**Pool cleaning robot: product brief**

**Who and why**
- Owners of home pools up to 15 m long want the floor, walls and waterline cleaned without doing it themselves.
- The product is a corded robot that drives over these surfaces, brushes them, vacuums up the dirt and filters the water on board.
- Mid-price; 30,000 a year.

**Cleaning**
- Pump at least 15 m³ of water an hour.
- Travel at least 12 m/min and turn on the spot.
- Stop sand of 0.15 mm in one pass; hold 1.5 litres of wet debris.
- Run for 2.5 hours per cycle.

**Handling**
- Dry mass at most 12.5 kg.
- With its handle up, it fits a space 500 mm long, 550 mm wide and 520 mm high.
- It is lifted out by the handle while full of water: 250 N. It then drains by itself.
- The owner empties the filters without tools and without turning the robot over.
- The owner can trim by hand how it drifts sideways along a wall.

**Power**
- It uses our existing poolside supply: 29 V DC, 180 W, 6.2 A, with a round keyed two-pole plug and coupling ring. An 18 m floating cable is wanted.
- Motors are 24 V. Each side's drive must survive 6 N m at its output.

**Environment and safety**
- Chlorinated water, sun, sand. IP68 at 5 m depth (0.5 bar).
- No child's finger may reach a moving pump part.

**Making and service**
- We are an injection moulder and appliance assembler. Assembly is by hand at benches with screwdrivers.
- We can saw and drill, but we have no other machining.
- A repairer must be able to renew wearing parts with a screwdriver.

**Design reasoning**

**What the wall demands**

The floor is easy and the wall decides the layout. There the robot hangs on friction alone, pressed on by the pump's jet and by suction under the body. At 15 m³/h through a 66 mm duct with a 14 mm hub, the water leaves at 0.00417 / 0.00327 = 1.27 m/s. The jet then pushes with 1000 × 0.00417 × 1.27 = 5.3 N. With the suction I estimate 8.5 to 12 N in all, still to be tested.

So the robot must weigh very little under water. My estimate is 0.65 kg, or 6.4 N, which needs a friction of 0.53 to 0.75 to hang still. Two foam floats on the motor box, about 0.39 l each, make that possible. Without them it would weigh some 7 N more, and the friction needed would pass 1.

**Every roller must pull**

Driving only one end would use half the pressing force and double the friction needed, to more than wet tile offers. A chain of gears to both ends would have to span 200 mm each way. I use one toothed TPU track per side. It runs over a high drive gear, under two tension rollers and round an end wheel at each corner. Two motors let the robot turn on the spot, so each end roller is split in the middle.

The rollers are 94 mm across and the track's cleats reach only 81 mm there. The robot therefore stands on soft fins and on rings of open-celled PVA sponge, which grip wet tile.

**Packing the body**

The pump stands on the centre line, so that its jet presses both ends alike. One filter bag underneath would mean turning the robot over. One upright cartridge would halve the filter area. Two cartridges, 84 mm before and behind the centre, lift out through lids. Their windows total 4 × 220 × 136 mm, or 0.12 m² before the ribs, so water passes at about 35 mm/s.

This packing sets the length. The frame ends at 122.5 mm from the centre, the rollers turn at 172 mm and reach 219 mm.

Water enters through two slots of 125 × 22 mm at 0.76 m/s. Duckbill valves keep the dirt in when the pump stops. The front cartridge has 100 micron mesh and the rear one a pleated 50 micron medium.

**Drive and middle brush**

Each 24 V, 30 W gear motor gives 3 N m at 55 rpm. With 17 teeth driving 19, the rollers turn at 49 rpm, and 49 × π × 0.094 = 14.5 m/min.

The drive gear also turns a middle brush through a compound gear, at 55 × 17/29 × 43/14 = 99 rpm. It turns the same way as the rollers and its tips move at 19.6 m/min, so they slide over the floor at about 5 m/min. If the brush takes 1 N m, it uses 1.8 N m of the motor's torque. The remaining 1.2 N m gives 1.2 × 19/17 / 0.047 = 29 N a side. Weight and drag on a wall come to about 10 N, so climbing needs a friction of 0.83 to 1.2.

At 6 N m the track pull is 6 / 0.0285 = 210 N. An acetal bush in the frame, right beside the drive gear, takes it; the gearhead's own bearing lies much further in. If the brush jams at 6 N m, the pinion's teeth see 238 N, or 238 / (10.1 × 2 × 0.28) = 42 MPa. That is high for acetal, so the controller must back off quickly.

**Keeping water out**

Three separately sealed motors would need three housings and three cable entries. One box of PBT-GF30 holds all three motors and the board. Each shaft leaves through two pressure lip seals with grease between them. The lid closes on a flat gasket with 16 screws. At 0.5 bar the long wall, taken as a strip 109 mm high and 3 mm thick, sees 0.05 × 109² / (2 × 3²) = 33 MPa, or 50 MPa if its edges give, against the material's strength of about 130 MPa.

**Pump and current**

The impeller's blades advance 61 mm a turn. At 2,800 rpm that is 2.9 m/s without slip, so 15 m³/h needs 45 % of it. The motor gives 0.3 N m, or 88 W.

The 18 m cable has two cores of 1.5 mm² and 0.42 ohm. At 6 A it loses 2.5 V. The board chops the pump so that the robot never takes more than 6 A, and the tracks come first.

**A handle that lifts and steers**

The handle holds foam, so it stands up under water. On a wall it swings toward the surface, square to the line through its feet. If one foot sits further back, the floats pull off centre and the robot drifts. Each foot has four notches 30 mm apart and a sprung latch with a finger trigger.

Lifting puts 125 N on each foot's acetal pin. At its collar that is 125 × 15 / 100 = 19 MPa. The sharp corner there may double it, to over half of acetal's strength, so it needs a radius. The slot surround carries the pin to two braced posts of the frame. I estimate 33 MPa in its ASA right above the pin, which leaves a thin margin. If it breaks, the robot falls, so it must be moulded in the motor box's PBT-GF30, whose 130 MPa or so is nearly four times that; its weld lines have to be tested.

**Materials and moulds**

At 30,000 a year nearly everything is moulded. Outer covers are ASA for the sun, frame and bottom are ABS, and gears are acetal. Metal in the water is 316 stainless. Walls are mostly 3 mm, deep faces lean 0.6°, and edges where mould halves shut on each other lean about 3.5°. The frame needs four slides for its posts and arms. Roller tubes and brush cores have a constant section, so they are extruded and sawn. The track is moulded endless and 12 mm short, so that it is tight without an adjuster.

**Bought parts and wiring**

Motors, seals, polymer ball bearings, connectors, swivel and screws are bought. The cable enters beside the outlet through a strain relief and a watertight socket. Inside, headers with 2, 3 and 4 poles can't be swapped, and each lead has a loop so that the box's lid can lie beside it.

**Assembly and service**

The sealed unit is built and pressure tested first. It drops into the frame from above, lined up by the two drive bushes. Rollers rise into open notches from below; then come gears, tracks, bottom and middle brush. Slot surrounds, side panels, top cover, cartridges, lids and handle follow.

The owner tips the handle aside, opens a lid and lifts a cartridge. A repairer reaches most wearing parts with a screwdriver, but must take off handle, cover, both side panels, tension rollers and bottom panel to renew a roller bush.

**Check against the brief**

- Flow, 15 m³/h: to be tested.
- Speed, 12 m/min: met, 14.5 at rated motor speed. It turns on the spot.
- Sand of 0.15 mm: missed. The coarser medium is 100 micron, but the seam over the suction chamber's side walls is 0.2 mm and can let a little past. Soft strips must close it and the wider seams at the inlets, lids, drive shafts, roller supports and brush bearings, and then a pass with sand has to be tested.
- Debris, 1.5 l: met. Each cartridge holds 238 × 154 × 33 mm less its valve and medium, about 2 l together.
- 2.5 hour cycle: motor and board temperatures to be tested.
- Mass, 12.5 kg: to be weighed, cable included. I estimate 11 kg, of which the motors are 3.1 kg.
- Space, 500 × 550 × 520 mm: met, about 438 × 480 × 455 mm.
- Lift, 250 N: pins, surrounds and grip to be tested, once the first two are stronger.
- Draining: two flap valves open as it is lifted; time to be tested.
- Filters without tools, from above: met.
- Walls, waterline and sideways trim: not shown. Climbing may need a friction of 1.2, more than wet tile can be trusted to give, so the body floats must grow; then all three have to be tested.
- Supply, 180 W: met, 29 × 6 = 174 W, if the board's current limit is true to 3 %; its tolerance has to be worked out.
- Drive, 6 N m: to be tested. The brush's pinion is the weak spot, and the track, stretched with only about 60 N, may skip a tooth; a keeper over the drive gear must prevent it.
- 5 m depth: walls met by calculation; seals to be tested.
- Chlorine, sun and sand: not shown. Chlorine attacks acetal, so pins, gears and bushes have to be aged in pool water and run with sand, and the outer parts aged in sunlight.
- Child's finger: missed. The grille's gaps are about 8 mm at most, and the probe for the smallest children is 5.6 mm thick. Missed with a lid open too: the impeller can then be reached from below, and no lid switch stops the pump. The gaps must shrink to 5 mm, and a guard as fine must be fixed under the impeller; probe and flow have to be tested.
- Screwdriver service: met for tracks, bushes and brushes, though slow; missed for the end wheels, whose cross pins must be driven out with a punch, and for the pressed-in shaft seals. The 4 mm pins need 4.1 mm holes to slide out of, as the brush rings keep them in; the motor unit must be sold as a tested exchange part, though it costs more than seals.
- Cost: not costed.

Two faults stay open. Folded back in air, the handle rests on a track; a stop must hold it clear. With both tracks at their current limit, the pump is left 0.6 A and the robot may fall off a wall, so the controller must reserve more for it.

The model below doesn't have any of these changes yet. All of them hold up its release. The finer grille, the impeller's guard and the stronger surrounds and pins must come before the trials, because someone could get hurt without them. The others can follow during the trials.

design.py (build123d, millimetres) builds the pieces and their assembly, and ends with product, the parts list, where each made piece names the folder of its shop programs. Its other words: bodies: what moves as one, the first standing still; joins: how the copies of a body hold; joints: a tree, each at 0 in the pose drawn; after: joints that move first; holds_by: the pair that keeps a setting, or hand, or load; stops: copies that meet at the end of a range; couples: gears, screws, belts and cables; rolls: how it runs on the floor; springs: their two ends; cables: drawn only; order: each copy with the way it comes from, and how far; show: about six seconds of the product at work; comes_out: pulls right out; along: threaded on before the wire is fixed; limbs: a latch, tab or flap that bends as part of its piece; yearly: how many are made in a year; spec: the ratings, loads, sizes and flows of such a product; drives: what moves each axis. Part 1 of 4:

FILE: design.py
import math
from bisect import bisect
from functools import cache
from itertools import accumulate

from build123d import *


# The front is at -x. Pieces that have a left and a right are drawn for +y. Pieces that turn are drawn about their own z,
# which is the distance from the robot's middle plane.

# General
WALL = 3
GAP = 0.3  # seams between covers
DRAFT = 1
LONG_DRAFT = 0.6  # deep walls, posts and gear teeth
SHUT_DRAFT = 3.5  # edges of windows and notches, where the halves of a mould shut on each other
LEAD = 0.6  # chamfers that lead a part into its seat
ROOT_R, WEB_R, RIB_R = WALL / 2, 1.2, 0.8  # inside corners: between full walls, at the thinner webs of wheels and rails, at the foot of a rib
UP = (Align.CENTER, Align.CENTER, Align.MIN)
PILOT = {2.9: 2.3, 3.5: 2.8, 4.2: 3.3}  # thread-forming screws
CLEAR = {2.9: 3.3, 3.5: 4, 4.2: 4.6}

# Hull: character lines from the floor to the crown, as (front, rear, half width, fullness, bow of the ends, heights at STATIONS)
STATIONS = (-1, -0.55, -0.15, 0.25, 0.6, 1)
CROWN, BOW_WIDTH = 0.04, 0.45
HULL = [
    (-204, 210, 197, 10, 0, (-8, -8, -8, -8, -8, -8)),
    (-207, 213, 198.5, 10, 0, (4, 8, 14, 16, 12, 4)),
    (-210, 216, 200, 10, 0, (14, 23, 34, 39, 30, 14)),
    (-213, 219, 202, 10, 0, (21, 33, 47, 54, 41, 21)),
    (-216, 222, 205, 10, 0, (26, 39, 54, 62, 47, 26)),
    (-218, 224, 209, 10, 0, (32, 46, 62, 70, 55, 32)),
    (-219, 225, 211, 10, 0, (45, 60, 76, 86, 70, 45)),
    (-214, 220, 211.5, 10, 0, (62, 78, 94, 106, 91, 63)),
    (-205, 209, 211.3, 10, 0, (79, 92, 108, 121, 105, 81)),
    (-193, 196, 209.5, 10, 2.5, (92, 103, 119, 132, 117, 95)),
    (-179, 183, 203, 8, 7, (104, 115, 128, 140, 128, 110)),
    (-166, 166.5, 201.5, 5.6, 3, (118, 129, 141, 151, 144, 126)),
    (-159.5, 157.5, 201, 4.5, 0, (134, 146, 159, 168, 164, 143)),
    (-157.5, 155.5, 200, 4, 0, (152, 164, 175, 182, 179, 166)),
    (-155, 154, 197.5, 3.7, 0, (171, 183, 193, 199, 197, 188)),
    (-149.5, 151, 192.5, 3.5, 0, (187, 200, 210, 215, 213, 206)),
    (-141, 146, 183, 3.3, 0, (201, 214, 223, 228, 226, 220)),
    (-127, 137, 167, 3.1, 0, (213, 225, 234, 238, 237, 231)),
    (-104, 121, 140, 2.8, 0, (227, 236, 243, 246, 245, 242)),
    (-88, 109.5, 121, 2.65, 0, (234.5, 241.5, 247, 249.4, 248.8, 246.5)),
    (-72, 97, 102, 2.5, 0, (241, 246, 250, 252, 252, 250)),
    (-55, 83, 82, 2.35, 0, (246.7, 250.4, 253, 254.5, 254.9, 253.2)),
    (-38, 68, 62, 2.2, 0, (251.5, 254, 255.5, 256.5, 257, 256)),
    (-10, 42, 29, 2, 0, (257, 257.6, 258, 258.4, 258.6, 258.6)),
    (5, 23, 10, 2, 0, (258.8, 258.8, 258.8, 258.8, 258.8, 258.8)),
]
SEAM = [(-235, 146), (-190, 146), (-156, 146), (-136, 150), (-110, 159), (-85, 169), (-55, 182), (-20, 191.5), (20, 196), (60, 195), (104, 191), (145, 187), (190, 186), (235, 186)]
SKIRT_Z, SKIRT_LOBE = 24.5, (20, 26, 22)  # the skirt reaches lower over the middle brush: half widths and height
FRONT_EAR = [(-215, 94.5), (-200, 94.5), (-187, 95), (-181.5, 90), (-185.5, 79), (-196, 67), (-201, 52), (-198, 36), (-187, 26), (-169, 21), (-149, 23.5), (-132, 26), (-122, 28.5)]
REAR_EAR = [(139, 28.5), (159, 25), (174, 22.8), (192, 26.3), (204, 38.5), (207, 53), (203, 67), (190, 81), (185, 91), (187, 96), (194, 97), (215, 97)]
TRACK_LIP, TRACK_LIP_Y = [(-215, 98.5), (-198, 98.5), (-186, 98), (-181, 94), (-183.5, 87)], 143  # the front lip steps up over the track
PANEL_Y, END_PANEL_X = 109, 120  # the side panels reach round to here, and the end panels in to here
PANEL_ROOM_Z = (SKIRT_Z - 8, 206.5)  # a side panel is hollowed between these heights
LIP_Z = {-1: FRONT_EAR[0][1], 1: REAR_EAR[-1][1]}
FRONT_LIP = [(-184.2, -112), (-186.2, -80), (-190.2, 0), (-186.2, 80), (-184.2, 112)]  # from above; the lip ends in a blunt edge
LOUVRES = [104 + 5.5 * k for k in range(6)]
TAB_X, TAB_W = (-94, -32, 38, 110), 11

# Lids
FRONT_LID_EDGE = [(-170, 169), (-150, 177), (-123, 189.5), (-98, 200), (-66, 211), (-51, 216), (-42, 221), (-36, 229), (-34, 240)]
TONGUE_Z = SEAM[0][1] + 1.8
TONGUE = [(PANEL_Y, 140), (110, 157), (113, 168), (120, 176), (131, 183), (142, 191)]
REAR_LID_EDGE = [(36.5, 241), (38, 233), (44, 228), (54, 225.5), (70, 223.5), (93, 220), (118, 216), (134, 215)]
BRIDGE_EDGE, SCALLOP_R = [(35, -195), (49, -105), (54.1, 0), (49, 105), (35, 195)], 43.2  # at the foot of their leaning faces
FRONT_HINGE, FRONT_ROD_D, FRONT_HOLE_D, FRONT_LUG_Y, FRONT_LUG_T = (-149, 137.5), 5, 5.25, 96, 4
REAR_HINGE, REAR_ROD_D, REAR_SWING, HORN_Y, FORK_Y = (134, 225), 3, 10, (10, 26.7), (6.7, 30)
HORN_WALL_Y, HORN_WALL_Z = HORN_Y[1] + WALL / 2, 231  # the frame's end wall rises to carry the horns
FRONT_FINGER, REAR_FINGER = (2, 0.8), (1.6, 0.65)  # thickness and barb of the fingers that spring over the hinge rods
FINGER_SLIT, FINGER_Y, FINGER_W, FINGER_WINDOW = (1.2, 10), sum(HORN_Y) / 2, 12, 7
FRONT_ROD_L, REAR_ROD_L = 2 * PANEL_Y - 1, 2 * FORK_Y[1] + 10
HINGE_SLOT_Y, HINGE_SLOT_Z = 104, 128
HINGE_RECESS = Plane((-170, 0, HINGE_SLOT_Z + 15), x_dir=(0, 1, 0), z_dir=(1, 0, 0))
LID_OPEN, CATCH_BEND = {-1: 91.8, 1: 108.5}, 8  # degrees to each lid's stop, and to free its catch
LID_AJAR = 3  # degrees: the front lid is clipped on its rod ajar, and then swung shut
CATCHES = {-1: (42, 234), 1: (51, 241)}  # distance from the middle and height of each lid's keeper
BARBS, CATCH_RAMPS = {-1: 2.2, 1: 1.2}, {-1: 30, 1: 45}  # the front lid also moves away from its keeper, so its barb is deeper and its ramp flatter
BAFFLES = {-1: (122.7, 190.6, 186.8), 1: (123, 216.1, 212.7)}  # distance from the middle, lower edge over the decks and over the frame
FINGER_RECESSES = [  # (x, y, z, half length, half depth) of each section
    [(-60, 192, 204, 5, 3), (-57, 192, 207, 12, 7), (-53, 191, 213, 17, 10), (-51, 190, 222, 19, 11), (-51, 190, 244, 21, 12)],
    [(56, 190, 217, 6, 3), (54, 190, 219, 13, 7), (52, 189, 224, 18, 10), (52, 188, 232, 20, 11), (52, 188, 252, 22, 12)],
]
DECKS = (FRONT_LID_EDGE[:7], [(48, 226.6), *REAR_LID_EDGE[3:-1], (142, 213)])  # beside the cartridges
FILTER_WELL_Y, CURTAIN_X, CURTAIN_Z, RIM_GAP = 128, (-46, 98), 216, 0.2  # where the cover closes the frame's suction chamber
RISER_X, RISER_T = (-43, 50), 2.4  # from within one deck to within the other
COVER_SCREWS, COVER_SCREW_Y = ((-75, 203), (82, 217)), 156  # (x, height of the head)

FRAME_GATE, GRIP_GATES, GATE_RELIEF = (45, 144.8), ((17.5, 213.5), (10.5, 212.6)), (6, 0.9)  # the piece that lies on a gate has a dimple for its vestige
GATE_LAND, COVER_GATE, LID_GATES = (7, 2), (154, 189.7), {-1: (-157.9, TONGUE_Z + 1), 1: (143.7, 224.3)}  # flats where the gates are cut off

# Outlet and cable entry
DUCT_D, DUCT_Z, GRILLE_D, GRILLE_Z, OUTLET_TILT = 66, 211, 71, 248, 4.5
GRILLE_RINGS, GRILLE_SCREWS = (12, 30, 48), ((0, 28.5), (0, -28.5))
CABLE_X, CABLE_Y, CABLE_D, CABLE_PAD_Z, GLAND_D = -14, -55, 9, 250.5, 20

# Handle slot: an arc with four notches
SLOT_CENTRE, SLOT_R = (33.5, -70), 268
NOTCH_FIRST, NOTCH_PITCH, NOTCHES = -16.4, 6.4, 4
SLOT_W, SURROUND_W, SURROUND_Y, SLOT_TEETH_Y = 17, 24, (192, 200.5), 195.5
SLOT_TEETH_T = 2.5
SURROUND_SCREWS, WEB_Y, POST_SPIGOT = ((-63.5, 188), (63.5, 188)), (180, 184), 3
POST_SOCKET_D, SOCKET_BOSS_D, POST_PLAY = 8.4, 13, 1.4
WEB = [(-73, 182), (-68, 179), (-42, 173), (-36, 187), (40, 197), (45, 183), (68, 179), (73, 182), (73, 199), (57, 213.8), (38, 215), (26, 221), (4, 219.5), (-20, 216), (-33, 211), (-50, 203.3), (-73, 193)]  # between track and top cover
WEB_SLOPE, WEB_ROOT_Y, WEB_POCKETS = 56, 190, ((-54.7, 195), (58.5, 206.5))  # its face falls back under the cover

# Handle, from the line of its pins; its two halves meet in the middle of the grip
HANDLE_SIDE = [(1, -11.6), (-10, -7.3), (-15.6, 5), (-20.5, 49), (-22.5, 107), (-21.5, 167), (-19.5, 195), (-16, 216), (-6, 236), (8.5, 248), (34.5, 256), (60, 260), (72, 257), (81, 248),
               (86, 236), (81, 226), (62, 213), (44, 198), (33.5, 181), (26.5, 155), (20.5, 97), (18, 39), (17, 5), (12, -7.3)]
HANDLE_ARCH = [(207, -25), (207, 0), (208, 16), (215, 60), (220, 110), (218, 145), (208, 165), (187, 174), (130, 181), (60, 185), (-6, 186.5)]
HANDLE_FLANK = [(-45, 213), (0, 225), (50, 235), (110, 240), (170, 238), (225, 233), (290, 218)]  # (z, y) of its outer face
HANDLE_WRAP = [(-55, 12), (-20, 1.8), (0, 0), (25, 1.5), (50, 6), (70, 15), (85, 29), (100, 49), (115, 73)]  # (x, how far that face falls back)
HANDLE_WALL, HANDLE_EDGE, HANDLE_Y, SHELL_PROUD = 2.5, 4.5, 245, 1.2
GRIP_TOP, GRIP_SLOPE, GRIP_HALF = (-15, 209), 19, 72
GRIP_SEAM, GRIP_SEAM_W, GRIP_SEAM_DEPTH = 3, 0.8, 0.5  # a line behind the grip's front edge
GRIP_TUBE, GRIP_TUBE_D, GRIP_TUBE_WALL, GRIP_TUBE_L = (11, 202), 12, 1.5, 60
GRIP_SCREWS, GRIP_HEAD_Y, GRIP_THREAD_Y = ((-4, 204), (27, 214.5)), 14, 19  # high up, where carrying pulls the halves apart
SHELL_SCREW, SHELL_SCREW_Y, SHELL_PEG, SHELL_PEG_Y = (2, 140), 221.5, (0, 46), 224
HANDLE_FLOAT_Y, HANDLE_FLOAT_Z = (92, 202), (191, 254)
PIN_D, PIN_NOSE_D, PIN_HEAD_D, PIN_HEAD_Y, PIN_SHOULDER_Y, PIN_END_Y = 10, 8, 20, 191.6, 214.3, 217.5
LATCH_Y, LATCH_BACK_Y, LATCH_TRAVEL = 201.5, 203, 3.8
TRIGGER, TRIGGER_W, TRIGGER_CROWN, TRIGGER_PEG, TRIGGER_PEG_D = ((8.7, 0), (31, 2.4)), 16, 0.5, 25, 5  # root and tip as (height, rise)
SPRING_Y, PEG_END_Y, PEG_GUIDE_Y = (205.8, 217.3), 221.5, 224  # the spring sits on the trigger's peg, under the finger
LATCH_SPRING = dict(wire=0.6, outer=8, active_coils=6, free_length=17.5, fitted_length=SPRING_Y[1] - SPRING_Y[0])
HANDLE_FOLD = (-108.7, 100.1)  # degrees until it lies on the body

# Rollers and tracks
ROLLER_X, ROLLER_Z, FIN_D, FINS = 172, 47, 94, 18
TRACK_Y, TRACK_W, TRACK_BACK = 162.5, 25, 3.5
TRACK_TEETH, TRACK_SHORT = 92, 1.2  # moulded so far inside every wheel, the loop is 12 short; in TPU of 95 Shore A that is a pull of about 60 N
CLEAT_H, CLEAT_W, TOOTH_H, CLEAT_X = 7.5, 7, 3, 9.5
WHEEL_TEETH, WHEEL_R, FLANGE_Y, FLANGE_T, WHEEL_FLANGE_D, TRACK_ARCH_D = 19, 29.5, 188, 2.2, 68, 84
TUBE_D, TUBE_WALL, TUBE_Y, FLOOD_R, FLOOD_D = 50, 2.4, (7.5, 159), 14.5, 6
CROSS_PIN_Y, CROSS_PIN_D, CROSS_HOLE_D = 138, 4, 3.9  # a brush ring covers the pin and keeps it in
RING_W, RING_Y, FOAM_Y, FOAM_W, FOAM_BORE = 26.3, (14.5, 40.8, 67.1, 122), 96.5, 25, TUBE_D - 4
STUB_D, AXLE_D, AXLE_L, ARM_Y, ARM_T, BRACKET_X, SUPPORT_H, SUPPORT_PLAY = 16, 14, 23, 190.6, 4, (52, 108), 45, 0.4
WHEEL_BUSH_D, WHEEL_BUSH_Y, WHEEL_BUSH_FLANGE = 20, (184.5, 199.5), (188.8, 191)

# Gear train
COARSE, DRIVE_TEETH, COMPOUND_TEETH = 2.75, 17, 29
FINE, FINE_TEETH, PINION_TEETH = 2, 43, 14
BRUSH_Z = 30
COMPOUND_Z = BRUSH_Z + FINE * (FINE_TEETH + PINION_TEETH) / 2
DRIVE_Z = COMPOUND_Z + COARSE * (DRIVE_TEETH + COMPOUND_TEETH) / 2
TENSION_X, TENSION_Z, TENSION_D, POST_D, COMPOUND_POST_D = 68, 149, 56, 30, 20
FINE_Y, BACKLASH = (149, 159.5), 0.2
DRIVE_BUSH_D, DRIVE_BUSH_Y, DRIVE_BUSH_LAND, COLLAR_D, COLLAR_Y = 18, (146, 162), 8, 24, 160
TENSION_POSTS, TENSION_LEAD = ((-TENSION_X, TENSION_Z), (TENSION_X, TENSION_Z)), 3

# Frame and bottom
FRAME_X, FRAME_Y, FRAME_Z, FRAME_R = 122.5, 146, 24.5, 12
EARS, EAR_Y = ((-102.5, 167.3, 22), (98, 196.5, -5)), 167  # (x, z, slope of the seam) of the side panel's upper screws
PANEL_TONGUE, TONGUE_SIZE, TONGUE_HOLLOW, BRACKET_FLOOR = (84, 154), (9, 13.5), (158.5, 196), FRAME_Z + 3.6  # its lower screws go in from below
END_SCREWS, END_SCREW_Y = {-1: 118, 1: 150}, 80
BOTTOM_SCREW, BOTTOM_Y = (112, 135.5), 160
INLET_X, INLET_Y, INLET_L, INLET_W = 84, 50, 125, 22
DRAIN_X, DRAIN_Y, DRAIN_D = 80, 81, 75
BRUSH_D, TUNNEL_R, BRUSH_Y, BLADES, SPIGOT = 63, 33, (8, 130), 6, 10  # the floor bends the blades back by 1.5
BEARING_Y, SHOULDER_R, PINION_ROOM_R, HOLDER_SCREW, CENTRE_SCREW_X = 136, 14.5, 18, (26, 138), 42

# Motor unit
BOX_X, BOX_Y, BOX_Z, BOX_TOP, BOX_FLANGE, BOX_FLANGE_T = 41.5, 131, 82, 194, 9, 4
SEAT, BOX_LID_Z = (45, 134.5), 77.4
BOX_SCREWS = ((46.3, 20), (46.3, 62), (46.3, 104), (23, 135.8))
GEARHEAD, GEARHEAD_Y, GEARHEAD_HOLES, SPOT_FACE_D = 60, 126.5, 48, 8.6
SHAFT_D, SHAFT_FLATS, SHAFT_END, SHAFT_SLOT, GEAR_LAND_Y, FLAT_RAMP = 12, 8, 187.5, 14, 167.5, 20  # each flat runs out in a ramp that spares the seals' lips
PUMP_D, PUMP_L, PUMP_SHAFT_D, PUMP_HOLES = 63, 92, 8, 32
SEAL_D, OUTER_SEAL_D, SEAL_W, SEAL_SEAT = 22, 24, 6, 6.3  # two seals on each shaft, each on its own shoulder, with grease between them
SOCKET_D, SOCKET_TOP, PLUG_TOP, CLASP_X = 22, 204, 214, 19
BOARD_SIZE, BOARD_T, BOARD_Y, BOARD_Z, BOARD_HOLES = (66, 84), 1.6, -80, 88, (57, 75)
CONNECTORS = {"supply": (-21, 2), "pump": (-7, 3), "drive": (15, 4)}  # (x, poles) of the JST VH headers: no plug fits another's shroud
CONNECTOR_Y, CONNECTOR_H, CONNECTOR_PIN_H, CONNECTOR_PITCH, LOOP_Y = -53, 16.2, 9.3, 3.96, -112
CONNECTOR_PEG, CONNECTOR_PEG_D = (-1.5, 3.4), 1.45  # beside pin 1, so that a header goes in one way only
IMPELLER_Z, IMPELLER_H, IMPELLER_BLADES, BLADE_SWEEP = 210, 20.5, 3, -100  # left-handed, so that the drag tightens its screw
FLOAT_Y, FLOAT_BLOCK, FLOAT_SLOPE = 112, (78, 72, 47), 8  # its top falls with the cover
FLOAT_SPAN, FLOAT_YOKE_H, FLOAT_LEG = 200, 20, (57, 15, 102)

# Filter cartridges
FILTER_Z, FILTER_L, FILTER_H, FILTER_FOOT, FILTER_HEAD, FILTER_LOOP = 30, 244, 160, 24, 9, 17
FILTER_RIB, FILTER_RAIL, FILTER_CLIP_Y, FILTER_CLIP_W, MESH_T, MESH_R = 7, 12, 80, 20, 0.5, 2
SKIRT, SKIRT_T, GROOVE_PLAY = 6, 2, 0.1  # each panel takes the frame's edge in a groove, all round
END_CLIP_Z, CLIP_BARB = 36, 0.8
END_RIBS_Z = [END_CLIP_Z + FILTER_CLIP_W + 1.1 + 35 * k for k in range(3)]


def lean(depth, draft=DRAFT):
    return abs(depth) * math.tan(math.radians(draft))


def polar(radius, angle, centre=(0, 0)):
    return (centre[0] + radius * math.cos(math.radians(angle)), centre[1] + radius * math.sin(math.radians(angle)))


def both(*places):
    """Each (x, y) in all four quarters."""
    return [(sx * x, sy * y) for x, y in places for sx in (1, -1) for sy in (1, -1)]


def side(y):
    """The plane across the robot at y, with x and z as its axes."""
    return Plane.XZ.offset(-y)


def facing(origin, way):
    return Plane(origin, z_dir=way)


def inset(points, depth, closed=False):
    """The same line, moved to its left."""
    line = [Vector(p) for p in points]
    before, after = (line[-1:] if closed else line[:1]) + line[:-1], line[1:] + (line[:1] if closed else line[-1:])
    ways = [sum((step.normalized() for step in (p - a, b - p) if step.length), Vector()).normalized() for a, p, b in zip(before, line, after)]
    return [(p.X - way.Y * depth, p.Y + way.X * depth) for p, way in zip(line, ways)]


def outline(plane, *runs):
    """A closed sketch: a pair is a corner, a list of pairs is a smooth curve."""
    ends = [(run[0], run[-1]) if isinstance(run, list) else (run, run) for run in runs]
    with BuildSketch(plane) as sketch:
        with BuildLine():
            for run, (_, last), (first, _) in zip(runs, ends, ends[1:] + ends[:1]):
                if isinstance(run, list):
                    Spline(*run)
                if math.dist(last, first) > 1e-6:
                    Line(last, first)
        make_face()
    return sketch.sketch


def across(y0, y1, *runs, mode=Mode.ADD):
    """Extrudes an outline in x and z from y0 to y1."""
    extrude(outline(side(y0), *runs), y1 - y0, dir=(0, 1, 0), mode=mode)


def turned(*corners, mode=Mode.ADD):
    """Revolves an outline of (radius, z) about z."""
    revolve(outline(Plane.XZ, *corners), Axis.Z, mode=mode)


def boss(places, d, height, draft=DRAFT, mode=Mode.ADD):
    """Round posts that narrow as they rise from each place."""
    with Locations(*places):
        if draft:
            Cone(d / 2, d / 2 - lean(height, draft), height, align=UP, mode=mode)
        else:
            Cylinder(d / 2, height, align=UP, mode=mode)


def bore(places, d, depth, draft=0):
    boss(places, d, depth, draft, Mode.SUBTRACT)


def lead_in(places, d, way=1):
    """Chamfers the mouth of each bore (1) or the tip of each post (-1); the places look into the piece."""
    with BuildPart() as ring:
        turned((d / 2 + way * LEAD, 0), (d / 2 - way * GAP, LEAD + GAP), (d / 2 - way * GAP, 0))
    with Locations(*places):
        add(ring.part, mode=Mode.SUBTRACT)


def pilot(places, screw, depth):
    """Drafted holes for thread-forming screws."""
    bore(places, PILOT[screw] + 0.15, depth, LONG_DRAFT)


def pad(places, length, width, height, radius=0, draft=DRAFT, mode=Mode.ADD):
    """Blocks and ribs that narrow as they rise from each place."""
    with BuildPart() as block:
        with BuildSketch():
            RectangleRounded(length, width, radius) if radius else Rectangle(length, width)
        extrude(amount=height, taper=draft)
    with Locations(*places):
        add(block.part, mode=mode)


def pocket(places, length, width, depth, radius=0, draft=DRAFT):
    pad(places, length, width, depth, radius, draft, Mode.SUBTRACT)


def round_roots(builder, radius, where=lambda middle: True, select=Select.LAST):
    """Rounds the inside corners that the last feature left, or those of them whose middle lies where asked."""
    sides, roots = {}, []
    for face in builder.faces():
        for edge in face.edges():
            sides.setdefault(edge, []).append((face, edge))
    for edge in builder.edges(select):
        if len(sides[edge]) == 2 and where(middle := edge @ 0.5):
            (face, border), (other, _) = sides[edge]
            if face.normal_at(middle).cross(other.normal_at(middle)).dot(border % 0.5) < -0.3:
                roots.append(edge)
    fillet(roots, radius)


def hanging(*points):
    """Places from which a feature grows downward."""
    return [Plane(p, x_dir=(1, 0, 0), z_dir=(0, 0, -1)) for p in points]


def outward(y, *spots, way=1):
    """Places at (x, z) on the plane y from which a feature grows along y."""
    return [Plane((x, y, z), x_dir=(1, 0, 0), z_dir=(0, way, 0)) for x, z in spots]


def from_outside(y, *spots):
    """The same places on both sides of the robot, from which a feature grows inward."""
    return [place for way in (1, -1) for place in outward(way * y, *spots, way=-way)]


def mirrored(piece):
    """The other hand of a piece."""
    with BuildPart() as other:
        add(piece.mirror(Plane.XZ))
    return other.part


# The hull, from which side panels, top cover, lids and end panels are cut

def height_at(heights, u):
    k = min(max(bisect(STATIONS, u) - 1, 0), len(STATIONS) - 2)
    slopes = [(heights[b] - heights[a]) / (STATIONS[b] - STATIONS[a]) for a, b in ((max(k - 1, 0), k + 1), (k, min(k + 2, len(STATIONS) - 1)))]
    step = STATIONS[k + 1] - STATIONS[k]
    t = (u - STATIONS[k]) / step
    return (1 - t) ** 2 * ((1 + 2 * t) * heights[k] + t * step * slopes[0]) + t * t * ((3 - 2 * t) * heights[k + 1] - (1 - t) * step * slopes[1])


def character_line(front, rear, half, fullness, bow, heights, count=56):
    points = []
    for k in range(count):
        turn = 2 * math.pi * k / count
        turn += 0.13 * math.sin(4 * turn)  # closer round the corners
        reach = (abs(math.cos(turn)) ** fullness + abs(math.sin(turn)) ** fullness) ** (-1 / fullness)
        u, v = reach * math.cos(turn), reach * math.sin(turn)
        length = (rear - front) / 2 * (1 - CROWN * v * v) - bow * (1 - math.exp(-(v / BOW_WIDTH) ** 2))
        points.append(Vector((front + rear) / 2 + length * u, half * v, height_at(heights, u)))
    return points


@cache
def hull(depth=0):
    """The outer body, or the one that lies so deep under its skin."""
    lines, sections = [character_line(*row) for row in HULL], []
    for i, line in enumerate(lines):
        points = [p - Vector(0, 0, depth) for p in line]
        if 0 < i < len(lines) - 1:
            for k, p in enumerate(line):
                along = (line[(k + 1) % len(line)] - p).normalized() + (p - line[k - 1]).normalized()
                rising = (lines[i + 1][k] - p).normalized() + (p - lines[i - 1][k]).normalized()
                points[k] = p - along.cross(rising).normalized() * depth
        elif i == 0:
            points = [Vector(p.X * (1 - depth / HULL[0][1]), p.Y * (1 - depth / HULL[0][2]), p.Z) for p in points]
        sections.append(Wire([Edge.make_spline(points, periodic=True, parameters=list(range(len(points) + 1)))]))
    return Solid.make_loft(sections)


def notch(k, above=0):
    """The (x, z) of the handle slot's notch k, or of a point so far above it."""
    return polar(SLOT_R + above, 90 - NOTCH_FIRST - k * NOTCH_PITCH, SLOT_CENTRE)


def slot_shape(y, width, above=0, ends=(0, NOTCHES - 1)):
    with BuildSketch(side(y)) as slot:
        SlotArc(Edge.make_three_point_arc(*[notch(k, above) for k in (ends[0], sum(ends) / 2, ends[1])]), width)
    return slot.sketch


def drawn_out(y0, y1, rise, *runs):
    """An outline drawn out toward the side; it rises (1) or falls (-1) on the way, for the side panel's draft."""
    slope = rise * math.tan(math.radians(LONG_DRAFT))
    return Solid.extrude(Pos(0, 0, (y0 - SURROUND_Y[1]) * slope) * outline(side(y0), *runs).face(), (0, y1 - y0, (y1 - y0) * slope))


@cache
def above_seam():
    with BuildPart() as zone:
        add(drawn_out(0, 250, -1, inset(SEAM, GAP), (SEAM[-1][0], 320), (SEAM[0][0], 320)))
        extrude(slot_shape(170, SURROUND_W + GAP), 90, dir=(0, 1, 0), mode=Mode.SUBTRACT)
        (x0, z0), (x1, z1), r = notch(0), notch(NOTCHES - 1), SURROUND_W / 2 + GAP / 2
        flare = r + lean(17, SHUT_DRAFT)
        across(170, 260, (x0 - r, z0 + 2), (x0 - flare, z0 - 15), (x1 + flare, z1 - 15), (x1 + r, z1 + 2), mode=Mode.SUBTRACT)  # so that the cover lifts off
        pad([(0, FRAME_Y, DRIVE_Z)], SHAFT_SLOT + 4, 8, 60, draft=-DRAFT)  # round the tongue that fills the frame's slot
        mirror(about=Plane.XZ)
    return zone.part


def ear_places(y):
    return [plane.location * Rot(0, 0, -slope) for x, z, slope in EARS for plane in outward(y, (x, z))]


def panel_tongue(x):
    """An upturned channel that lies on the floor of the frame's bracket and takes a screw from below."""
    (width, height), y = TONGUE_SIZE, PANEL_TONGUE[1]
    with BuildPart() as tongue:
        pad(outward(y - width / 2, (x, BRACKET_FLOOR + height / 2)), width, height, 55, 1, -LONG_DRAFT)
        pocket([(x, sum(TONGUE_HOLLOW) / 2, BRACKET_FLOOR - 1)], width - 3.4, TONGUE_HOLLOW[1] - TONGUE_HOLLOW[0], height - 0.6)
        pilot([(x, y, BRACKET_FLOOR - 0.1)], 4.2, height + 0.2)
    return tongue.part


@cache
def side_panel_form():
    """The hull below the seam and above the ears' outline."""
    flat, root, low = SKIRT_LOBE
    skirt = [(-117, SKIRT_Z), (-root, SKIRT_Z), (-flat, low), (flat, low), (root, SKIRT_Z), (134, SKIRT_Z)]
    with BuildPart() as step:
        add(drawn_out(TRACK_LIP_Y - 20, 232, 1, TRACK_LIP, (TRACK_LIP[0][0], TRACK_LIP[-1][1])))
        split(bisect_by=facing((0, TRACK_LIP_Y, LIP_Z[-1]), (0, 1, -2)))
    with BuildPart() as form:
        add(drawn_out(PANEL_Y - 5, 230, -1, SEAM, (SEAM[-1][0], 0), (SEAM[0][0], 0)))
        add(drawn_out(PANEL_Y - 6, 231, 1, FRONT_EAR, *skirt, REAR_EAR, (REAR_EAR[-1][0], 220), (FRONT_EAR[0][0], 220)), mode=Mode.INTERSECT)
        add(step.part, mode=Mode.SUBTRACT)
        add(hull(), mode=Mode.INTERSECT)
        extrude(slot_shape(170, SURROUND_W + GAP), 50, dir=(0, 1, 0), mode=Mode.SUBTRACT)
        pocket(outward(210, *[(x, FRAME_Z + 0.8) for x in TAB_X], way=-1), TAB_W + 1, 4.2, 17)
        pad(ear_places(PANEL_Y - 5), 13.6, 14, EAR_Y + 7 - PANEL_Y + 5, 3, LONG_DRAFT)  # two ears stand above the seam, behind the top cover
        bore(ear_places(EAR_Y + WALL), 8.6, 5, -DRAFT)
        bore(ear_places(EAR_Y), CLEAR[4.2], WALL)
    return form.part


@cache
def side_panel_room():
    """Its hollow, with the wheel arches, less the bosses that stand in it."""
    axles = ((-ROLLER_X, ROLLER_Z), (ROLLER_X, ROLLER_Z))
    with BuildPart() as arch:
        turned((0, PANEL_Y - 10), (FIN_D / 2 + 2.3, PANEL_Y - 10), (FIN_D / 2 + 1.7, RING_Y[-1] + RING_W), (TRACK_ARCH_D / 2, FLANGE_Y), (WHEEL_FLANGE_D / 2 + 1, ARM_Y + 1), (0, ARM_Y + 1))
    with BuildPart() as room:
        add(hull(WALL))
        with Locations((0, PANEL_Y - 15, PANEL_ROOM_Z[0])):
            Box(480, 130, PANEL_ROOM_Z[1] - PANEL_ROOM_Z[0], align=(Align.CENTER, Align.MIN, Align.MIN), mode=Mode.INTERSECT)
        with Locations(*outward(0, *axles)):
            add(arch.part)
        pocket(outward(PANEL_Y, (FRONT_HINGE[0] - 5, FRONT_HINGE[1])), 14, 1.6, 40, draft=-LONG_DRAFT)  # stops the front hinge rod
        for y, spots, outer, inner in (
            (FLANGE_Y + 0.5, TENSION_POSTS, POST_D + 5, POST_D + 1),  # keep the tension rollers on their posts
            (FLANGE_Y + 0.5, [(0, COMPOUND_Z)], COMPOUND_POST_D + 5, COMPOUND_POST_D + 1),
            (ARM_Y + ARM_T + 0.5, axles, WHEEL_BUSH_D + 4.2, WHEEL_BUSH_D + 0.1),  # hold the bushes in the notches of the arms
        ):
            with BuildPart(mode=Mode.SUBTRACT):
                boss(outward(y, *spots), outer, 30, -LONG_DRAFT)
                bore(outward(y, *spots), inner, 30, LONG_DRAFT)
        pad(ear_places(EAR_Y), 12.6, 15.5, 30, draft=-LONG_DRAFT, mode=Mode.SUBTRACT)
        add([panel_tongue(end * PANEL_TONGUE[0]) for end in (1, -1)], mode=Mode.SUBTRACT)
    return room.part


@cache
def make_side_panel():
    with BuildPart() as panel:
        add(side_panel_form())
        split(bisect_by=side(PANEL_Y + GAP), keep=Keep.BOTTOM)
        add(side_panel_room(), mode=Mode.SUBTRACT)
    return panel.part


def make_near_side_panel():
    return mirrored(make_side_panel())


@cache
def front_window(gap=0):
    """The room of the front lid, with its tongue."""
    edge, tongue = inset(FRONT_LID_EDGE, gap), inset(TONGUE, gap)
    with BuildPart() as window:
        extrude(outline(Plane.YZ.offset(-175), tongue, (tongue[-1][0], 200), (-tongue[-1][0], 200), [(-y, z) for y, z in tongue[::-1]]), 55, dir=(1, 0, 0))
        split(bisect_by=facing((FRONT_LID_EDGE[2][0], 0, FRONT_LID_EDGE[2][1]), Vector(-1, 0, 0).rotate(Axis.Y, SHUT_DRAFT)))
        across(-220, 220, edge, (edge[-1][0] + lean(285 - edge[-1][1], SHUT_DRAFT), 285), (edge[0][0], 285))
        bore([(0, 0, 230)], 2 * (SCALLOP_R + gap), 60, SHUT_DRAFT)
    return window.part


@cache
def rear_window(gap=0):
    edge, bridge = inset(REAR_LID_EDGE, gap)[:-1], inset(BRIDGE_EDGE, -gap)
    with BuildPart() as window:
        with BuildSketch(side(-220)):
            with BuildLine():
                Spline(*edge, polar(REAR_SWING - gap, -90, REAR_HINGE))
                heel = CenterArc(REAR_HINGE, REAR_SWING - gap, -90, 88)
                Polyline(heel @ 1, heel @ 1 + (2, 60), (edge[0][0] - lean(285 - edge[0][1], SHUT_DRAFT), 285), edge[0])
            make_face()
        extrude(amount=-440)
        extrude(outline(Plane.XY.offset(205), bridge, (160, 195), (160, -195)), 85, dir=(-lean(1, SHUT_DRAFT), 0, 1), mode=Mode.INTERSECT)
    return window.part


def finger_recess(sections, way, grow=0):
    return Solid.make_loft([Wire([Edge.make_ellipse(a + grow, b + grow, Plane.XY.shift_origin((x, way * y, 0)).offset(z - grow * (k < 2) / (k + 1)))]) for k, (x, y, z, a, b) in enumerate(sections)])


@cache
def top_cover_form():
    """The hull, less all that opens upward."""
    with BuildPart() as form:
        add(hull())
        add([front_window(), rear_window()], mode=Mode.SUBTRACT)
        add([finger_recess(sections, way) for sections in FINGER_RECESSES for way in (1, -1)], mode=Mode.SUBTRACT)
        wells = [(x, way * COVER_SCREW_Y, z) for x, z in COVER_SCREWS for way in (1, -1)]
        bore(wells, 9.4, 10, -2)
        bore(hanging(*wells), CLEAR[4.2], WALL + 1)
        bore([(0, 0, GRILLE_Z)], GRILLE_D + GAP, 16, -DRAFT)
        with BuildSketch(Plane.XY.offset(GRILLE_Z)):  # the outlet, with two lugs for the grille's screws
            Circle(DUCT_D / 2 - 1)
            for x, y in GRILLE_SCREWS:
                SlotCenterPoint((x, 1.1 * y), (x, y), 7, mode=Mode.SUBTRACT)
        extrude(amount=-WALL - 1, taper=DRAFT, mode=Mode.SUBTRACT)
        bore(hanging(*[(*spot, GRILLE_Z) for spot in GRILLE_SCREWS]), CLEAR[2.9], WALL + 1)
        bore([(CABLE_X, CABLE_Y, CABLE_PAD_Z)], GLAND_D + 7.5, 10, -3)
        bore(hanging((CABLE_X, CABLE_Y, CABLE_PAD_Z)), GLAND_D + 0.5, WALL + 1, DRAFT)
    return form.part


def deck_risers():
    """Outside the curtains each deck rises to the bridge, so that the pump draws no water from behind the side panels."""
    with BuildPart() as risers:
        add([front_window(-RISER_T), rear_window(-RISER_T)])
        with Locations((RISER_X[0], FRAME_Y, CURTAIN_Z)):
            Box(RISER_X[1] - RISER_X[0], 60, 40, align=Align.MIN, mode=Mode.INTERSECT)
        mirror(about=Plane.XZ)
    return risers.part


@cache
def top_cover_room():
    """Its hollow, less decks, duct and ribs."""
    with BuildPart() as room:
        add(hull(WALL))
        split(bisect_by=Plane.XY.offset(140))
        for way in (1, -1):
            for edge in DECKS:
                under = inset(edge, -WALL)
                across(way * FILTER_WELL_Y, way * 210, under, (under[-1][0] + 0.4, 240), (under[0][0] - 0.3, 240), mode=Mode.SUBTRACT)
            pocket(hanging((sum(CURTAIN_X) / 2, way * FRAME_Y, 250)), CURTAIN_X[1] - CURTAIN_X[0], 2.4, 250 - CURTAIN_Z, draft=LONG_DRAFT)  # closes the suction chamber
            pocket(hanging((0, way * FRAME_Y, 250)), SHAFT_SLOT + 0.2, 3.4, 250 - DRIVE_Z - DRIVE_BUSH_D / 2 - 0.5, draft=LONG_DRAFT)  # and the slot over the drive shaft
            for sections in FINGER_RECESSES:
                add(finger_recess(sections, way, WALL - 0.5), mode=Mode.SUBTRACT)
        add(deck_risers(), mode=Mode.SUBTRACT)
        bore(hanging(*[(x, way * COVER_SCREW_Y, z + 8) for x, z in COVER_SCREWS for way in (1, -1)]), 15, 8 + WALL, 2)
        with BuildPart(mode=Mode.SUBTRACT):  # pump duct
            turned((0, 262), (0, GRILLE_Z - WALL), (DUCT_D / 2, GRILLE_Z - WALL), (DUCT_D / 2 + 0.4, DUCT_Z + 2), (DUCT_D / 2 + 1.2, DUCT_Z), (DUCT_D / 2 + 2.4, DUCT_Z),
                   (DUCT_D / 2 + 2.8, GRILLE_Z - WALL), (GRILLE_D / 2 + 2.5, GRILLE_Z - 1), (GRILLE_D / 2 + 2.8, 262))
        bore(hanging((CABLE_X, CABLE_Y, 258)), GLAND_D + 13, 258 - CABLE_PAD_Z + WALL, 3)
        for end, (x, z) in CATCHES.items():
            pocket(hanging((end * (x - 1.3), 0, 257)), 2.2, 14, 257 - z, draft=LONG_DRAFT)
            pocket(hanging((end * (x + DUCT_D / 2) / 2, 0, 257)), x - DUCT_D / 2 - 2.4, 2, 256 - z, draft=LONG_DRAFT)  # braces the keeper against the duct
    return room.part


def gate_land(x, z):
    width, depth = GATE_LAND
    with Locations((x - math.copysign(depth / 2, x), 0, z)):
        Box(depth, width, depth)


def make_top_cover():
    with BuildPart() as cover:
        add(top_cover_form())
        add(above_seam(), mode=Mode.INTERSECT)
        add(top_cover_room(), mode=Mode.SUBTRACT)
        gate_land(*COVER_GATE)
    return cover.part


@cache
def catch(end):
    """A springy tab whose barb clicks under the keeper on the top cover; its ramp lets go when the lid is pulled."""
    (x, z), barb, ramp = CATCHES[end], BARBS[end], CATCH_RAMPS[end]
    tip = -0.15 - lean(barb, ramp)
    with BuildPart() as tab:
        corners = ((0.6, 22), (0.5, tip + lean(barb + 0.9, ramp)), (-0.4 - barb, tip), (-0.4 - barb, tip - 0.6), (0.8, tip - 4.8), (2.1, tip - 4.8), (2.6, 22))
        across(-6, 6, *[(end * (x + a), z + b) for a, b in corners])
    return tab.part


HINGES = {-1: FRONT_HINGE, 1: REAR_HINGE}


def baffle(end):
    """Stands on the frame's end wall, so that the pump draws through the filters and not over the wall."""
    x, over_decks, over_frame = BAFFLES[end]
    with BuildPart() as rib:
        pad([(end * x, 0, over_frame)], 1.3, 2 * FILTER_WELL_Y + 60, 40, draft=-LONG_DRAFT)
        pocket(hanging(*[(end * x, way * (FILTER_WELL_Y - GAP + 20), over_decks) for way in (1, -1)]), 6, 40, 5, draft=-DRAFT)
        if end > 0:
            pocket(hanging((x, 0, HORN_WALL_Z + GAP)), 6, 2 * (HORN_WALL_Y + GAP), 22, draft=-DRAFT)
    return rib.part


def ledge_drop(d, barb):
    """How far under the axis of a rod the edge of such a barb touches it."""
    return math.sqrt(barb * (d - barb))


def front_clips():
    """The stiff outer jaw takes the load of the open lid; a slit frees the inner one, which springs over the rod."""
    r, (thick, barb), (slit, reach) = FRONT_ROD_D / 2, FRONT_FINGER, FINGER_SLIT
    ledge, foot = -ledge_drop(FRONT_ROD_D, barb), -r - 2
    with BuildPart() as clips:
        for way in (1, -1):
            with BuildSketch(side(way * FRONT_LUG_Y)):
                with Locations(FRONT_HINGE):
                    Polygon((-r - 2.3, foot), (r + thick, foot), (r + thick + lean(70, LONG_DRAFT), 66), (-r - 2.3 - lean(70, LONG_DRAFT), 66), align=None)
                    Circle(r, mode=Mode.SUBTRACT)
                    Polygon((-r, 0), (-r, foot + 1.2), (-r - 0.8, foot), (r + 0.4, foot), (r - barb, ledge - 0.5), (r - barb, ledge), (r, ledge), (r, 0), align=None, mode=Mode.SUBTRACT)
                    with Locations((r - slit / 2, reach / 2 - slit / 2)):
                        SlotOverall(reach + slit, slit, 90, mode=Mode.SUBTRACT)
            extrude(amount=FRONT_LUG_T / 2, both=True)
    return clips.part


def rear_clips():
    """Four stiff forks sit on the rod, and the open lid presses it into them; two fingers spring over it and keep the lid on."""
    r, (thick, barb), (x, z) = REAR_ROD_D / 2, REAR_FINGER, REAR_HINGE
    ledge, foot = z - ledge_drop(REAR_ROD_D, barb), -r - 1.7
    with BuildPart() as clips:
        for way in (1, -1):
            for y in FORK_Y:
                with BuildSketch(side(way * y)):
                    with Locations(REAR_HINGE):
                        with Locations((0, foot)):
                            Trapezoid(2 * r + 4 + 2 * lean(20), 20, 90 + DRAFT, align=(Align.CENTER, Align.MIN))
                        Circle(r, mode=Mode.SUBTRACT)
                        Polygon((-r, 0), (-r - 0.03, foot + 1), (-r - LEAD, foot), (r + LEAD, foot), (r + 0.03, foot + 1), (r, 0), align=None, mode=Mode.SUBTRACT)
                extrude(amount=WALL / 2, both=True)
            pad([(x - r - thick / 2 - 0.03, way * FINGER_Y, z + foot)], thick, FINGER_W, 20, draft=-LONG_DRAFT)
            window = (way * FINGER_Y - FINGER_WINDOW / 2, way * FINGER_Y + FINGER_WINDOW / 2)
            across(*window, (x - r - thick, ledge), (x - r - thick, z + foot), (x - r, z + foot), (x - r + barb, ledge - 0.5), (x - r + barb, ledge))
            across(*window, (x - r - 3, ledge), (x - r + barb, ledge), (x - r + barb, z + 20), (x - r - 3, z + 20), mode=Mode.SUBTRACT)
            pad([(x, way * (REAR_ROD_L / 2 + 1.1), z - r)], 2 * r + 2, 1.6, 20, draft=-LONG_DRAFT)  # stops the rod's end
    return clips.part


@cache
def lid_fittings(end):
    """The hinge's clips, the catch, the baffle and a post that holds the cartridge on its inlet."""
    with BuildPart() as fittings:
        add([rear_clips() if end > 0 else front_clips(), catch(end), baffle(end)])
        for size in ((12, 1.2), (1.2, 12)):
            pad([(end * INLET_X, 0, FILTER_Z + FILTER_H + FILTER_LOOP + 0.5)], *size, 52, draft=-LONG_DRAFT)
    return fittings.part


@cache
def lid_stock(end):
    """All of a lid's window that lies outside the hull's hollow, with its lugs and catch."""
    with BuildPart() as stock:
        add(rear_window(GAP) if end > 0 else front_window(GAP))
        split(bisect_by=Plane.XY.offset(TONGUE_Z))
        add(hull(WALL), mode=Mode.SUBTRACT)
        add(lid_fittings(end))
    return stock.part


def make_front_lid():
    with BuildPart() as lid:
        add(lid_stock(-1))
        add(hull(), mode=Mode.INTERSECT)
        gate_land(*LID_GATES[-1])
    return lid.part


def make_rear_lid():
    with BuildPart() as lid:
        add(lid_stock(1))
        add(hull(), mode=Mode.INTERSECT)
        gate_land(*LID_GATES[1])
    return lid.part


def frame_x(z):
    """The outer face of the frame's end wall at that height."""
    return FRAME_X + lean(z - FRAME_Z, LONG_DRAFT)


@cache
def end_panel_form(end):
    """The hull between the side panels, from the lip over the roller up to the seam."""
    top, lip = SEAM[-1 if end > 0 else 0][1] + 0.8, LIP_Z[end] - 1.4
    with BuildPart() as form:
        with BuildSketch(Plane.YZ.offset(end * END_PANEL_X)):
            with Locations((0, (top + lip) / 2)):
                Rectangle(2 * PANEL_Y + 0.5, top - lip + 0.5)
        with BuildSketch(Plane.YZ.offset(end * 215)):
            with Locations((0, (top + lip) / 2)):
                Rectangle(2 * PANEL_Y - 1.7, top - lip - 1.7)
        loft(ruled=True)
        add(hull(), mode=Mode.INTERSECT)
        if end < 0:
            extrude(outline(Plane.XY.offset(lip - 5), FRONT_LIP, (-215, FRONT_LIP[-1][1]), (-215, FRONT_LIP[0][1])), 15, dir=(0, 0, 1), mode=Mode.SUBTRACT)
            with BuildPart(mode=Mode.SUBTRACT) as recess:  # the lid's clips swing in it
                pad([HINGE_RECESS], 2 * HINGE_SLOT_Y, 30, 28)
                fillet(recess.edges().filter_by_position(Axis.X, -169, 0).filter_by_position(Axis.Z, 0, HINGE_SLOT_Z + 20), ROOT_R)
            bore(outward(-PANEL_Y - 2, FRONT_HINGE), FRONT_HOLE_D, 2 * PANEL_Y + 4)
    return form.part


@cache
def end_panel_room(end):
    z = END_SCREWS[end]
    seats = [facing((end * frame_x(z), way * END_SCREW_Y, z), (end, 0, 0)) for way in (1, -1)]
    with BuildPart() as room:
        add(hull(WALL))
        with BuildPart(mode=Mode.SUBTRACT):
            boss(seats, 8.4, 60, -LONG_DRAFT)
            pilot(seats, 4.2, 45)
        boss(outward(-PANEL_Y - 5, (end * ROLLER_X, ROLLER_Z)), FIN_D + 4, 2 * PANEL_Y + 10, 0)
        if end < 0:  # the channel behind the hinge rod
            with BuildPart(mode=Mode.SUBTRACT) as channel:
                pad([HINGE_RECESS], 2 * PANEL_Y + 20, 38.2, 30.5, draft=SHUT_DRAFT)
                fillet(channel.edges().group_by(Axis.X)[-1].sort_by(Axis.Z)[0], ROOT_R + 2.5)
            fillet([edge for edge in room.edges(Select.NEW) if (edge @ 0.5).Z < HINGE_SLOT_Z - 2 and edge.length > PANEL_Y], ROOT_R)
    return room.part


def make_front_panel():
    with BuildPart() as panel:
        add(end_panel_form(-1))
        add(end_panel_room(-1), mode=Mode.SUBTRACT)
    return panel.part


def louvres():
    with BuildPart() as slots:
        pad([Plane((215, 0, z), x_dir=(0, 1, 0), z_dir=(-1, 0, 0)) for z in LOUVRES], 2 * PANEL_Y - 14, 3.4, 65, draft=LONG_DRAFT)
    return slots.part


def make_rear_louvre():
    with BuildPart() as panel:
        add(end_panel_form(1))
        add(louvres(), mode=Mode.SUBTRACT)
        add(end_panel_room(1), mode=Mode.SUBTRACT)
    return panel.part

@cache
def make_slot_surround():
    inner, outer = SURROUND_Y
    back, front = WEB_Y
    with BuildPart() as surround:
        # The handle's pin lifts the robot by a roof and a deep web behind the upper rail, which span two posts of the frame
        extrude(slot_shape(front, SURROUND_W + 2 * lean(inner - front)), inner - front, dir=(0, 1, 0), taper=DRAFT)
        extrude(slot_shape(WEB_ROOT_Y, 8, SURROUND_W / 2 - 4.1, (-0.1, NOTCHES - 0.85)), WEB_ROOT_Y - front, dir=(0, -1, 0), taper=-WEB_SLOPE)
        extrude(outline(side(front), *WEB), inner - front, dir=(0, 1, 0), taper=DRAFT, mode=Mode.INTERSECT)
        extrude(outline(side(front), *WEB), front - back, dir=(0, -1, 0), taper=DRAFT)
        extrude(slot_shape(inner, PIN_HEAD_D + GAP), inner - back, dir=(0, -1, 0), taper=-LONG_DRAFT, mode=Mode.SUBTRACT)
        for width, ends in ((2.8, (-0.15, 3.2)), (5.4, (0.7, 2.3))):  # cored out to an even wall
            extrude(slot_shape(back, width, SURROUND_W / 2 + GAP + width / 2, ends), front - back, dir=(0, 1, 0), taper=5, mode=Mode.SUBTRACT)
        bore(outward(back, *WEB_POCKETS), 4, front - back, 5)
        fixed, free = SURROUND_SCREWS  # the round socket places the surround; the long one takes up the scatter between the posts
        boss(outward(back, fixed, way=-1), SOCKET_BOSS_D, POST_SPIGOT - 0.2)
        bore(outward(back, fixed, way=-1), POST_SOCKET_D, POST_SPIGOT, -3)
        bore(outward(back, fixed), CLEAR[4.2], front - back)
        for width, way, depth, draft, mode in (
            (SOCKET_BOSS_D, -1, POST_SPIGOT - 0.2, DRAFT, Mode.ADD),
            (POST_SOCKET_D, -1, POST_SPIGOT, -3, Mode.SUBTRACT),
            (CLEAR[4.2] + 0.1, 1, front - back, LONG_DRAFT, Mode.SUBTRACT),
        ):
            with BuildSketch(*outward(back, free, way=way)):
                SlotCenterToCenter(POST_PLAY, width)
            extrude(amount=depth, taper=draft, mode=mode)
        with BuildPart() as rim:
            extrude(slot_shape(inner, SURROUND_W), outer - inner, dir=(0, 1, 0), taper=DRAFT)
            for way, depth in ((1, outer - SLOT_TEETH_Y), (-1, SLOT_TEETH_Y - inner)):
                extrude(slot_shape(SLOT_TEETH_Y, SLOT_W), depth, dir=(0, way, 0), taper=-DRAFT, mode=Mode.SUBTRACT)
            fillet(rim.edges().group_by(Axis.Y)[-1], 1)
        with BuildSketch(side(SLOT_TEETH_Y)):  # teeth between the notches
            for k in range(NOTCHES - 1):
                with Locations(Location(notch(k + 0.5), -NOTCH_FIRST - (k + 0.5) * NOTCH_PITCH)):
                    for way in (1, -1):
                        Polygon(*[(way * a, way * b) for a, b in ((-5.5, 9.5), (-5.5, 8.4), (-3.5, 6), (3.5, 6), (5.5, 8.4), (5.5, 9.5))], align=None)
        extrude(amount=-SLOT_TEETH_T)
    return surround.part


def make_near_slot_surround():
    return mirrored(make_slot_surround())


# The handle

def handle_prism(depth, y0=0, y1=HANDLE_Y, faces=1):
    """The handle's side outline drawn out along y; it narrows toward the grip for draft."""
    sections = [[Vector(x, y, z) for x, z in inset(HANDLE_SIDE, -depth - lean(HANDLE_Y - 15 - y, LONG_DRAFT), True)] for y in (y0, y1)]
    steps = [0, *accumulate(math.dist(a, b) ** 0.75 for a, b in zip(HANDLE_SIDE, HANDLE_SIDE[1:] + HANDLE_SIDE[:1]))]
    loops = [Edge.make_spline(points, periodic=True, parameters=steps) for points in sections]
    return Solid.make_loft([Wire([loop.trim(k / faces, (k + 1) / faces) for k in range(faces)] if faces > 1 else [loop]) for loop in loops], ruled=True)


@cache
def handle_flank(depth):
    """All that lies inside the handle's outer face, or so deep under it."""
    wrap = inset([(x, -fall) for x, fall in HANDLE_WRAP], -depth)
    return Solid.make_loft([outline(Plane.XY.offset(z), [(x, y + fall) for x, fall in wrap], (wrap[-1][0], -20), (wrap[0][0], -20)).face().outer_wire() for z, y in HANDLE_FLANK])


def grip_dip(depth, along=0):
    """The outline of the dip between the bulges, so deep under its face and so far up its slope."""
    slope = Plane((GRIP_TOP[0], 0, GRIP_TOP[1]), x_dir=(0, 1, 0), z_dir=Vector(1, 0, 0).rotate(Axis.Y, -GRIP_SLOPE))
    with BuildSketch(slope.offset(along)) as dip:
        Polygon((-10, -depth), (GRIP_HALF + depth, 1.5 - depth), (GRIP_HALF + 24 + depth, 60), (-10, 60), align=None)
        fillet(dip.vertices().sort_by(Axis.X)[-2], 10 + depth)
    return dip.sketch


@cache
def handle_body(depth):
    """Leg, bulge and half the grip as one solid, or their hollow."""
    arch = inset(HANDLE_ARCH, -depth)
    with BuildPart() as body:
        add(handle_prism(depth, depth, HANDLE_Y + 2 * depth))
        extrude(outline(Plane.YZ.offset(-50), arch, (arch[-1][0], arch[0][1])), 170, dir=(1, 0, 0), mode=Mode.SUBTRACT)
        fillet([edge for edge in body.edges(Select.NEW) if (edge @ 0.5).Y > depth + 1], HANDLE_EDGE - depth)
        extrude(grip_dip(depth), 130, both=True, mode=Mode.SUBTRACT)
        fillet([edge for edge in body.edges(Select.NEW) if (edge @ 0.5).Y > depth + 1], HANDLE_EDGE - depth)
    return body.part


@cache
def handle_form():
    """A half with the holes that both hands have."""
    with BuildPart() as form:
        add(handle_body(0))
        extrude(grip_dip(GRIP_SEAM_DEPTH, GRIP_SEAM), GRIP_SEAM_W, mode=Mode.SUBTRACT)
        boss(outward(LATCH_BACK_Y + LATCH_TRAVEL, (0, 0)), 14, WALL, -DRAFT)  # stops the latch
        bore(outward(200, (0, 0)), PIN_D + 0.25, PIN_SHOULDER_Y + 0.1 - 200)
        bore(outward(200, (0, 0)), PIN_NOSE_D + 0.25, 26)
        bore(outward(205, (0, TRIGGER_PEG)), LATCH_SPRING["outer"] + 1.4, SPRING_Y[1] - 205, DRAFT)
        bore(outward(SPRING_Y[1], (0, TRIGGER_PEG)), TRIGGER_PEG_D + 0.3, PEG_GUIDE_Y - SPRING_Y[1] + 1, LONG_DRAFT)
        lead_in(outward(SPRING_Y[1], (0, TRIGGER_PEG)), TRIGGER_PEG_D)
        bore(outward(205, SHELL_SCREW), 8.6, SHELL_SCREW_Y - 205, DRAFT)
        bore(outward(205, SHELL_SCREW), CLEAR[3.5], 21)
        bore(outward(0, GRIP_TUBE), GRIP_TUBE_D + 0.1 + 2 * lean(GRIP_TUBE_L / 2 - 4, LONG_DRAFT), GRIP_TUBE_L / 2 - 4, LONG_DRAFT)
        bore(outward(GRIP_TUBE_L / 2 - 4, GRIP_TUBE), GRIP_TUBE_D + 0.1, 4.5)
    return form.part


@cache
def handle_room():
    with BuildPart() as room:
        add(handle_body(HANDLE_WALL))
        with BuildPart(mode=Mode.SUBTRACT):
            boss(outward(204, (0, TRIGGER_PEG)), LATCH_SPRING["outer"] + 6, SPRING_Y[1] + 2 - 204, DRAFT)
            boss(outward(204, (0, TRIGGER_PEG)), TRIGGER_PEG_D + 5, PEG_GUIDE_Y - 204, DRAFT)
            boss(outward(204, (0, 0)), 16.4, PIN_END_Y - 0.2 - 204, DRAFT)
            boss(outward(214, SHELL_SCREW), 13, SHELL_SCREW_Y + HANDLE_WALL - 214, DRAFT)
            boss(outward(210, SHELL_PEG), 8, SHELL_PEG_Y - 210, DRAFT)
            bore(outward(SHELL_PEG_Y, SHELL_PEG, way=-1), 4, 8)
            boss(outward(1, GRIP_TUBE), GRIP_TUBE_D + 5.4, GRIP_TUBE_L / 2 + 2, LONG_DRAFT)
    return room.part


@cache
def handle_blank():
    with BuildPart() as blank:
        add(handle_form())
        add(handle_flank(SHELL_PROUD), mode=Mode.INTERSECT)
        add(handle_room(), mode=Mode.SUBTRACT)
    return blank.part


def grip_bosses(hand):
    """Each hand takes the thread of one of the two grip screws. Each boss is webbed to both walls."""
    with BuildPart() as bosses:
        for screw, length in ((GRIP_SCREWS[hand], GRIP_THREAD_Y + 1), (GRIP_SCREWS[1 - hand], GRIP_HEAD_Y - 1)):
            boss(outward(1, screw), 9, length, LONG_DRAFT)
            pad(outward(1, screw), 2, 70, length - 0.5, draft=LONG_DRAFT)
        add(handle_body(HANDLE_WALL / 2), mode=Mode.INTERSECT)
    return bosses.part


def with_grip_holes(body, hand):
    with BuildPart() as holed:
        add(body)
        pilot(outward(0, GRIP_SCREWS[hand]), 4.2, GRIP_THREAD_Y)
        bore(outward(0, GRIP_SCREWS[1 - hand]), CLEAR[4.2] + 0.3, GRIP_HEAD_Y + 1, LONG_DRAFT)
        bore(outward(0, GRIP_GATES[1 - hand]), *GATE_RELIEF, 15)
    return holed.part


def handle_half(hand):
    with BuildPart() as half:
        add([handle_blank(), grip_bosses(hand)])
    return with_grip_holes(half.part, hand)


def make_handle_half():
    return handle_half(0)


def make_near_handle_half():
    return mirrored(handle_half(1))


@cache
def handle_shell_stock():
    """All inside the rim of a handle half that lies outside the shell's hollow, with screw boss and peg."""
    seat = SHELL_SCREW_Y + HANDLE_WALL
    with BuildPart() as stock:
        add(handle_prism(HANDLE_WALL + GAP, 150, HANDLE_Y + 10, 12))
        add(handle_flank(HANDLE_WALL), mode=Mode.SUBTRACT)
        boss(outward(seat, SHELL_SCREW), 7, 18, -DRAFT)
        pilot(outward(seat, SHELL_SCREW), 3.5, 12.5)
        boss(outward(SHELL_PEG_Y - 6, SHELL_PEG), 3.9, 20, 0)
    return stock.part


@cache
def make_handle_shell():
    with BuildPart() as shell:
        add(handle_shell_stock())
        add(handle_flank(0), mode=Mode.INTERSECT)
    return shell.part


def make_near_handle_shell():
    return mirrored(make_handle_shell())


@cache
def make_handle_float():
    """Fills a bulge, a little squeezed; a flat along its crest lets the air out."""
    with BuildPart() as foam:
        add(handle_prism(HANDLE_WALL - 0.2, *HANDLE_FLOAT_Y))
        for z, tilt, keep in zip(HANDLE_FLOAT_Z, (-2, LONG_DRAFT), (Keep.TOP, Keep.BOTTOM)):
            split(bisect_by=Plane((0, HANDLE_FLOAT_Y[0], z), z_dir=Vector(0, 0, 1).rotate(Axis.X, tilt)), keep=keep)
    return foam.part


def make_near_handle_float():
    return mirrored(make_handle_float())


def make_grip_tube():
    with BuildPart() as tube:
        Cylinder(GRIP_TUBE_D / 2, GRIP_TUBE_L)
        Cylinder(GRIP_TUBE_D / 2 - GRIP_TUBE_WALL, GRIP_TUBE_L, mode=Mode.SUBTRACT)
    return tube.part


def make_handle_pin():
    """Its head lies behind the slot surround, its collar runs in the slot, and the handle turns on its shank."""
    back, collar, head, r, nose = PIN_HEAD_Y - 2.6, SLOT_TEETH_Y - 0.3, PIN_HEAD_D / 2, PIN_D / 2, PIN_NOSE_D / 2
    with BuildPart() as pin:
        turned((5.7, back), (head - 0.5, back), (head, back + 0.6), (head - 0.05, PIN_HEAD_Y), (SLOT_W / 2 - 0.15, PIN_HEAD_Y), (SLOT_W / 2 - 0.2, collar), (r + 0.1, collar), (r - 0.08, PIN_SHOULDER_Y - 0.4),
               (r - 0.5, PIN_SHOULDER_Y), (nose, PIN_SHOULDER_Y), (nose, PIN_END_Y - 0.4), (nose - 0.4, PIN_END_Y), (0, PIN_END_Y), (0, PIN_END_Y - 15), (2.1, PIN_END_Y - 15), (2.3, collar - 2.6), (5.6, collar - 2.6))
        pilot(hanging((0, 0, PIN_END_Y)), 3.5, 13)
    return pin.part
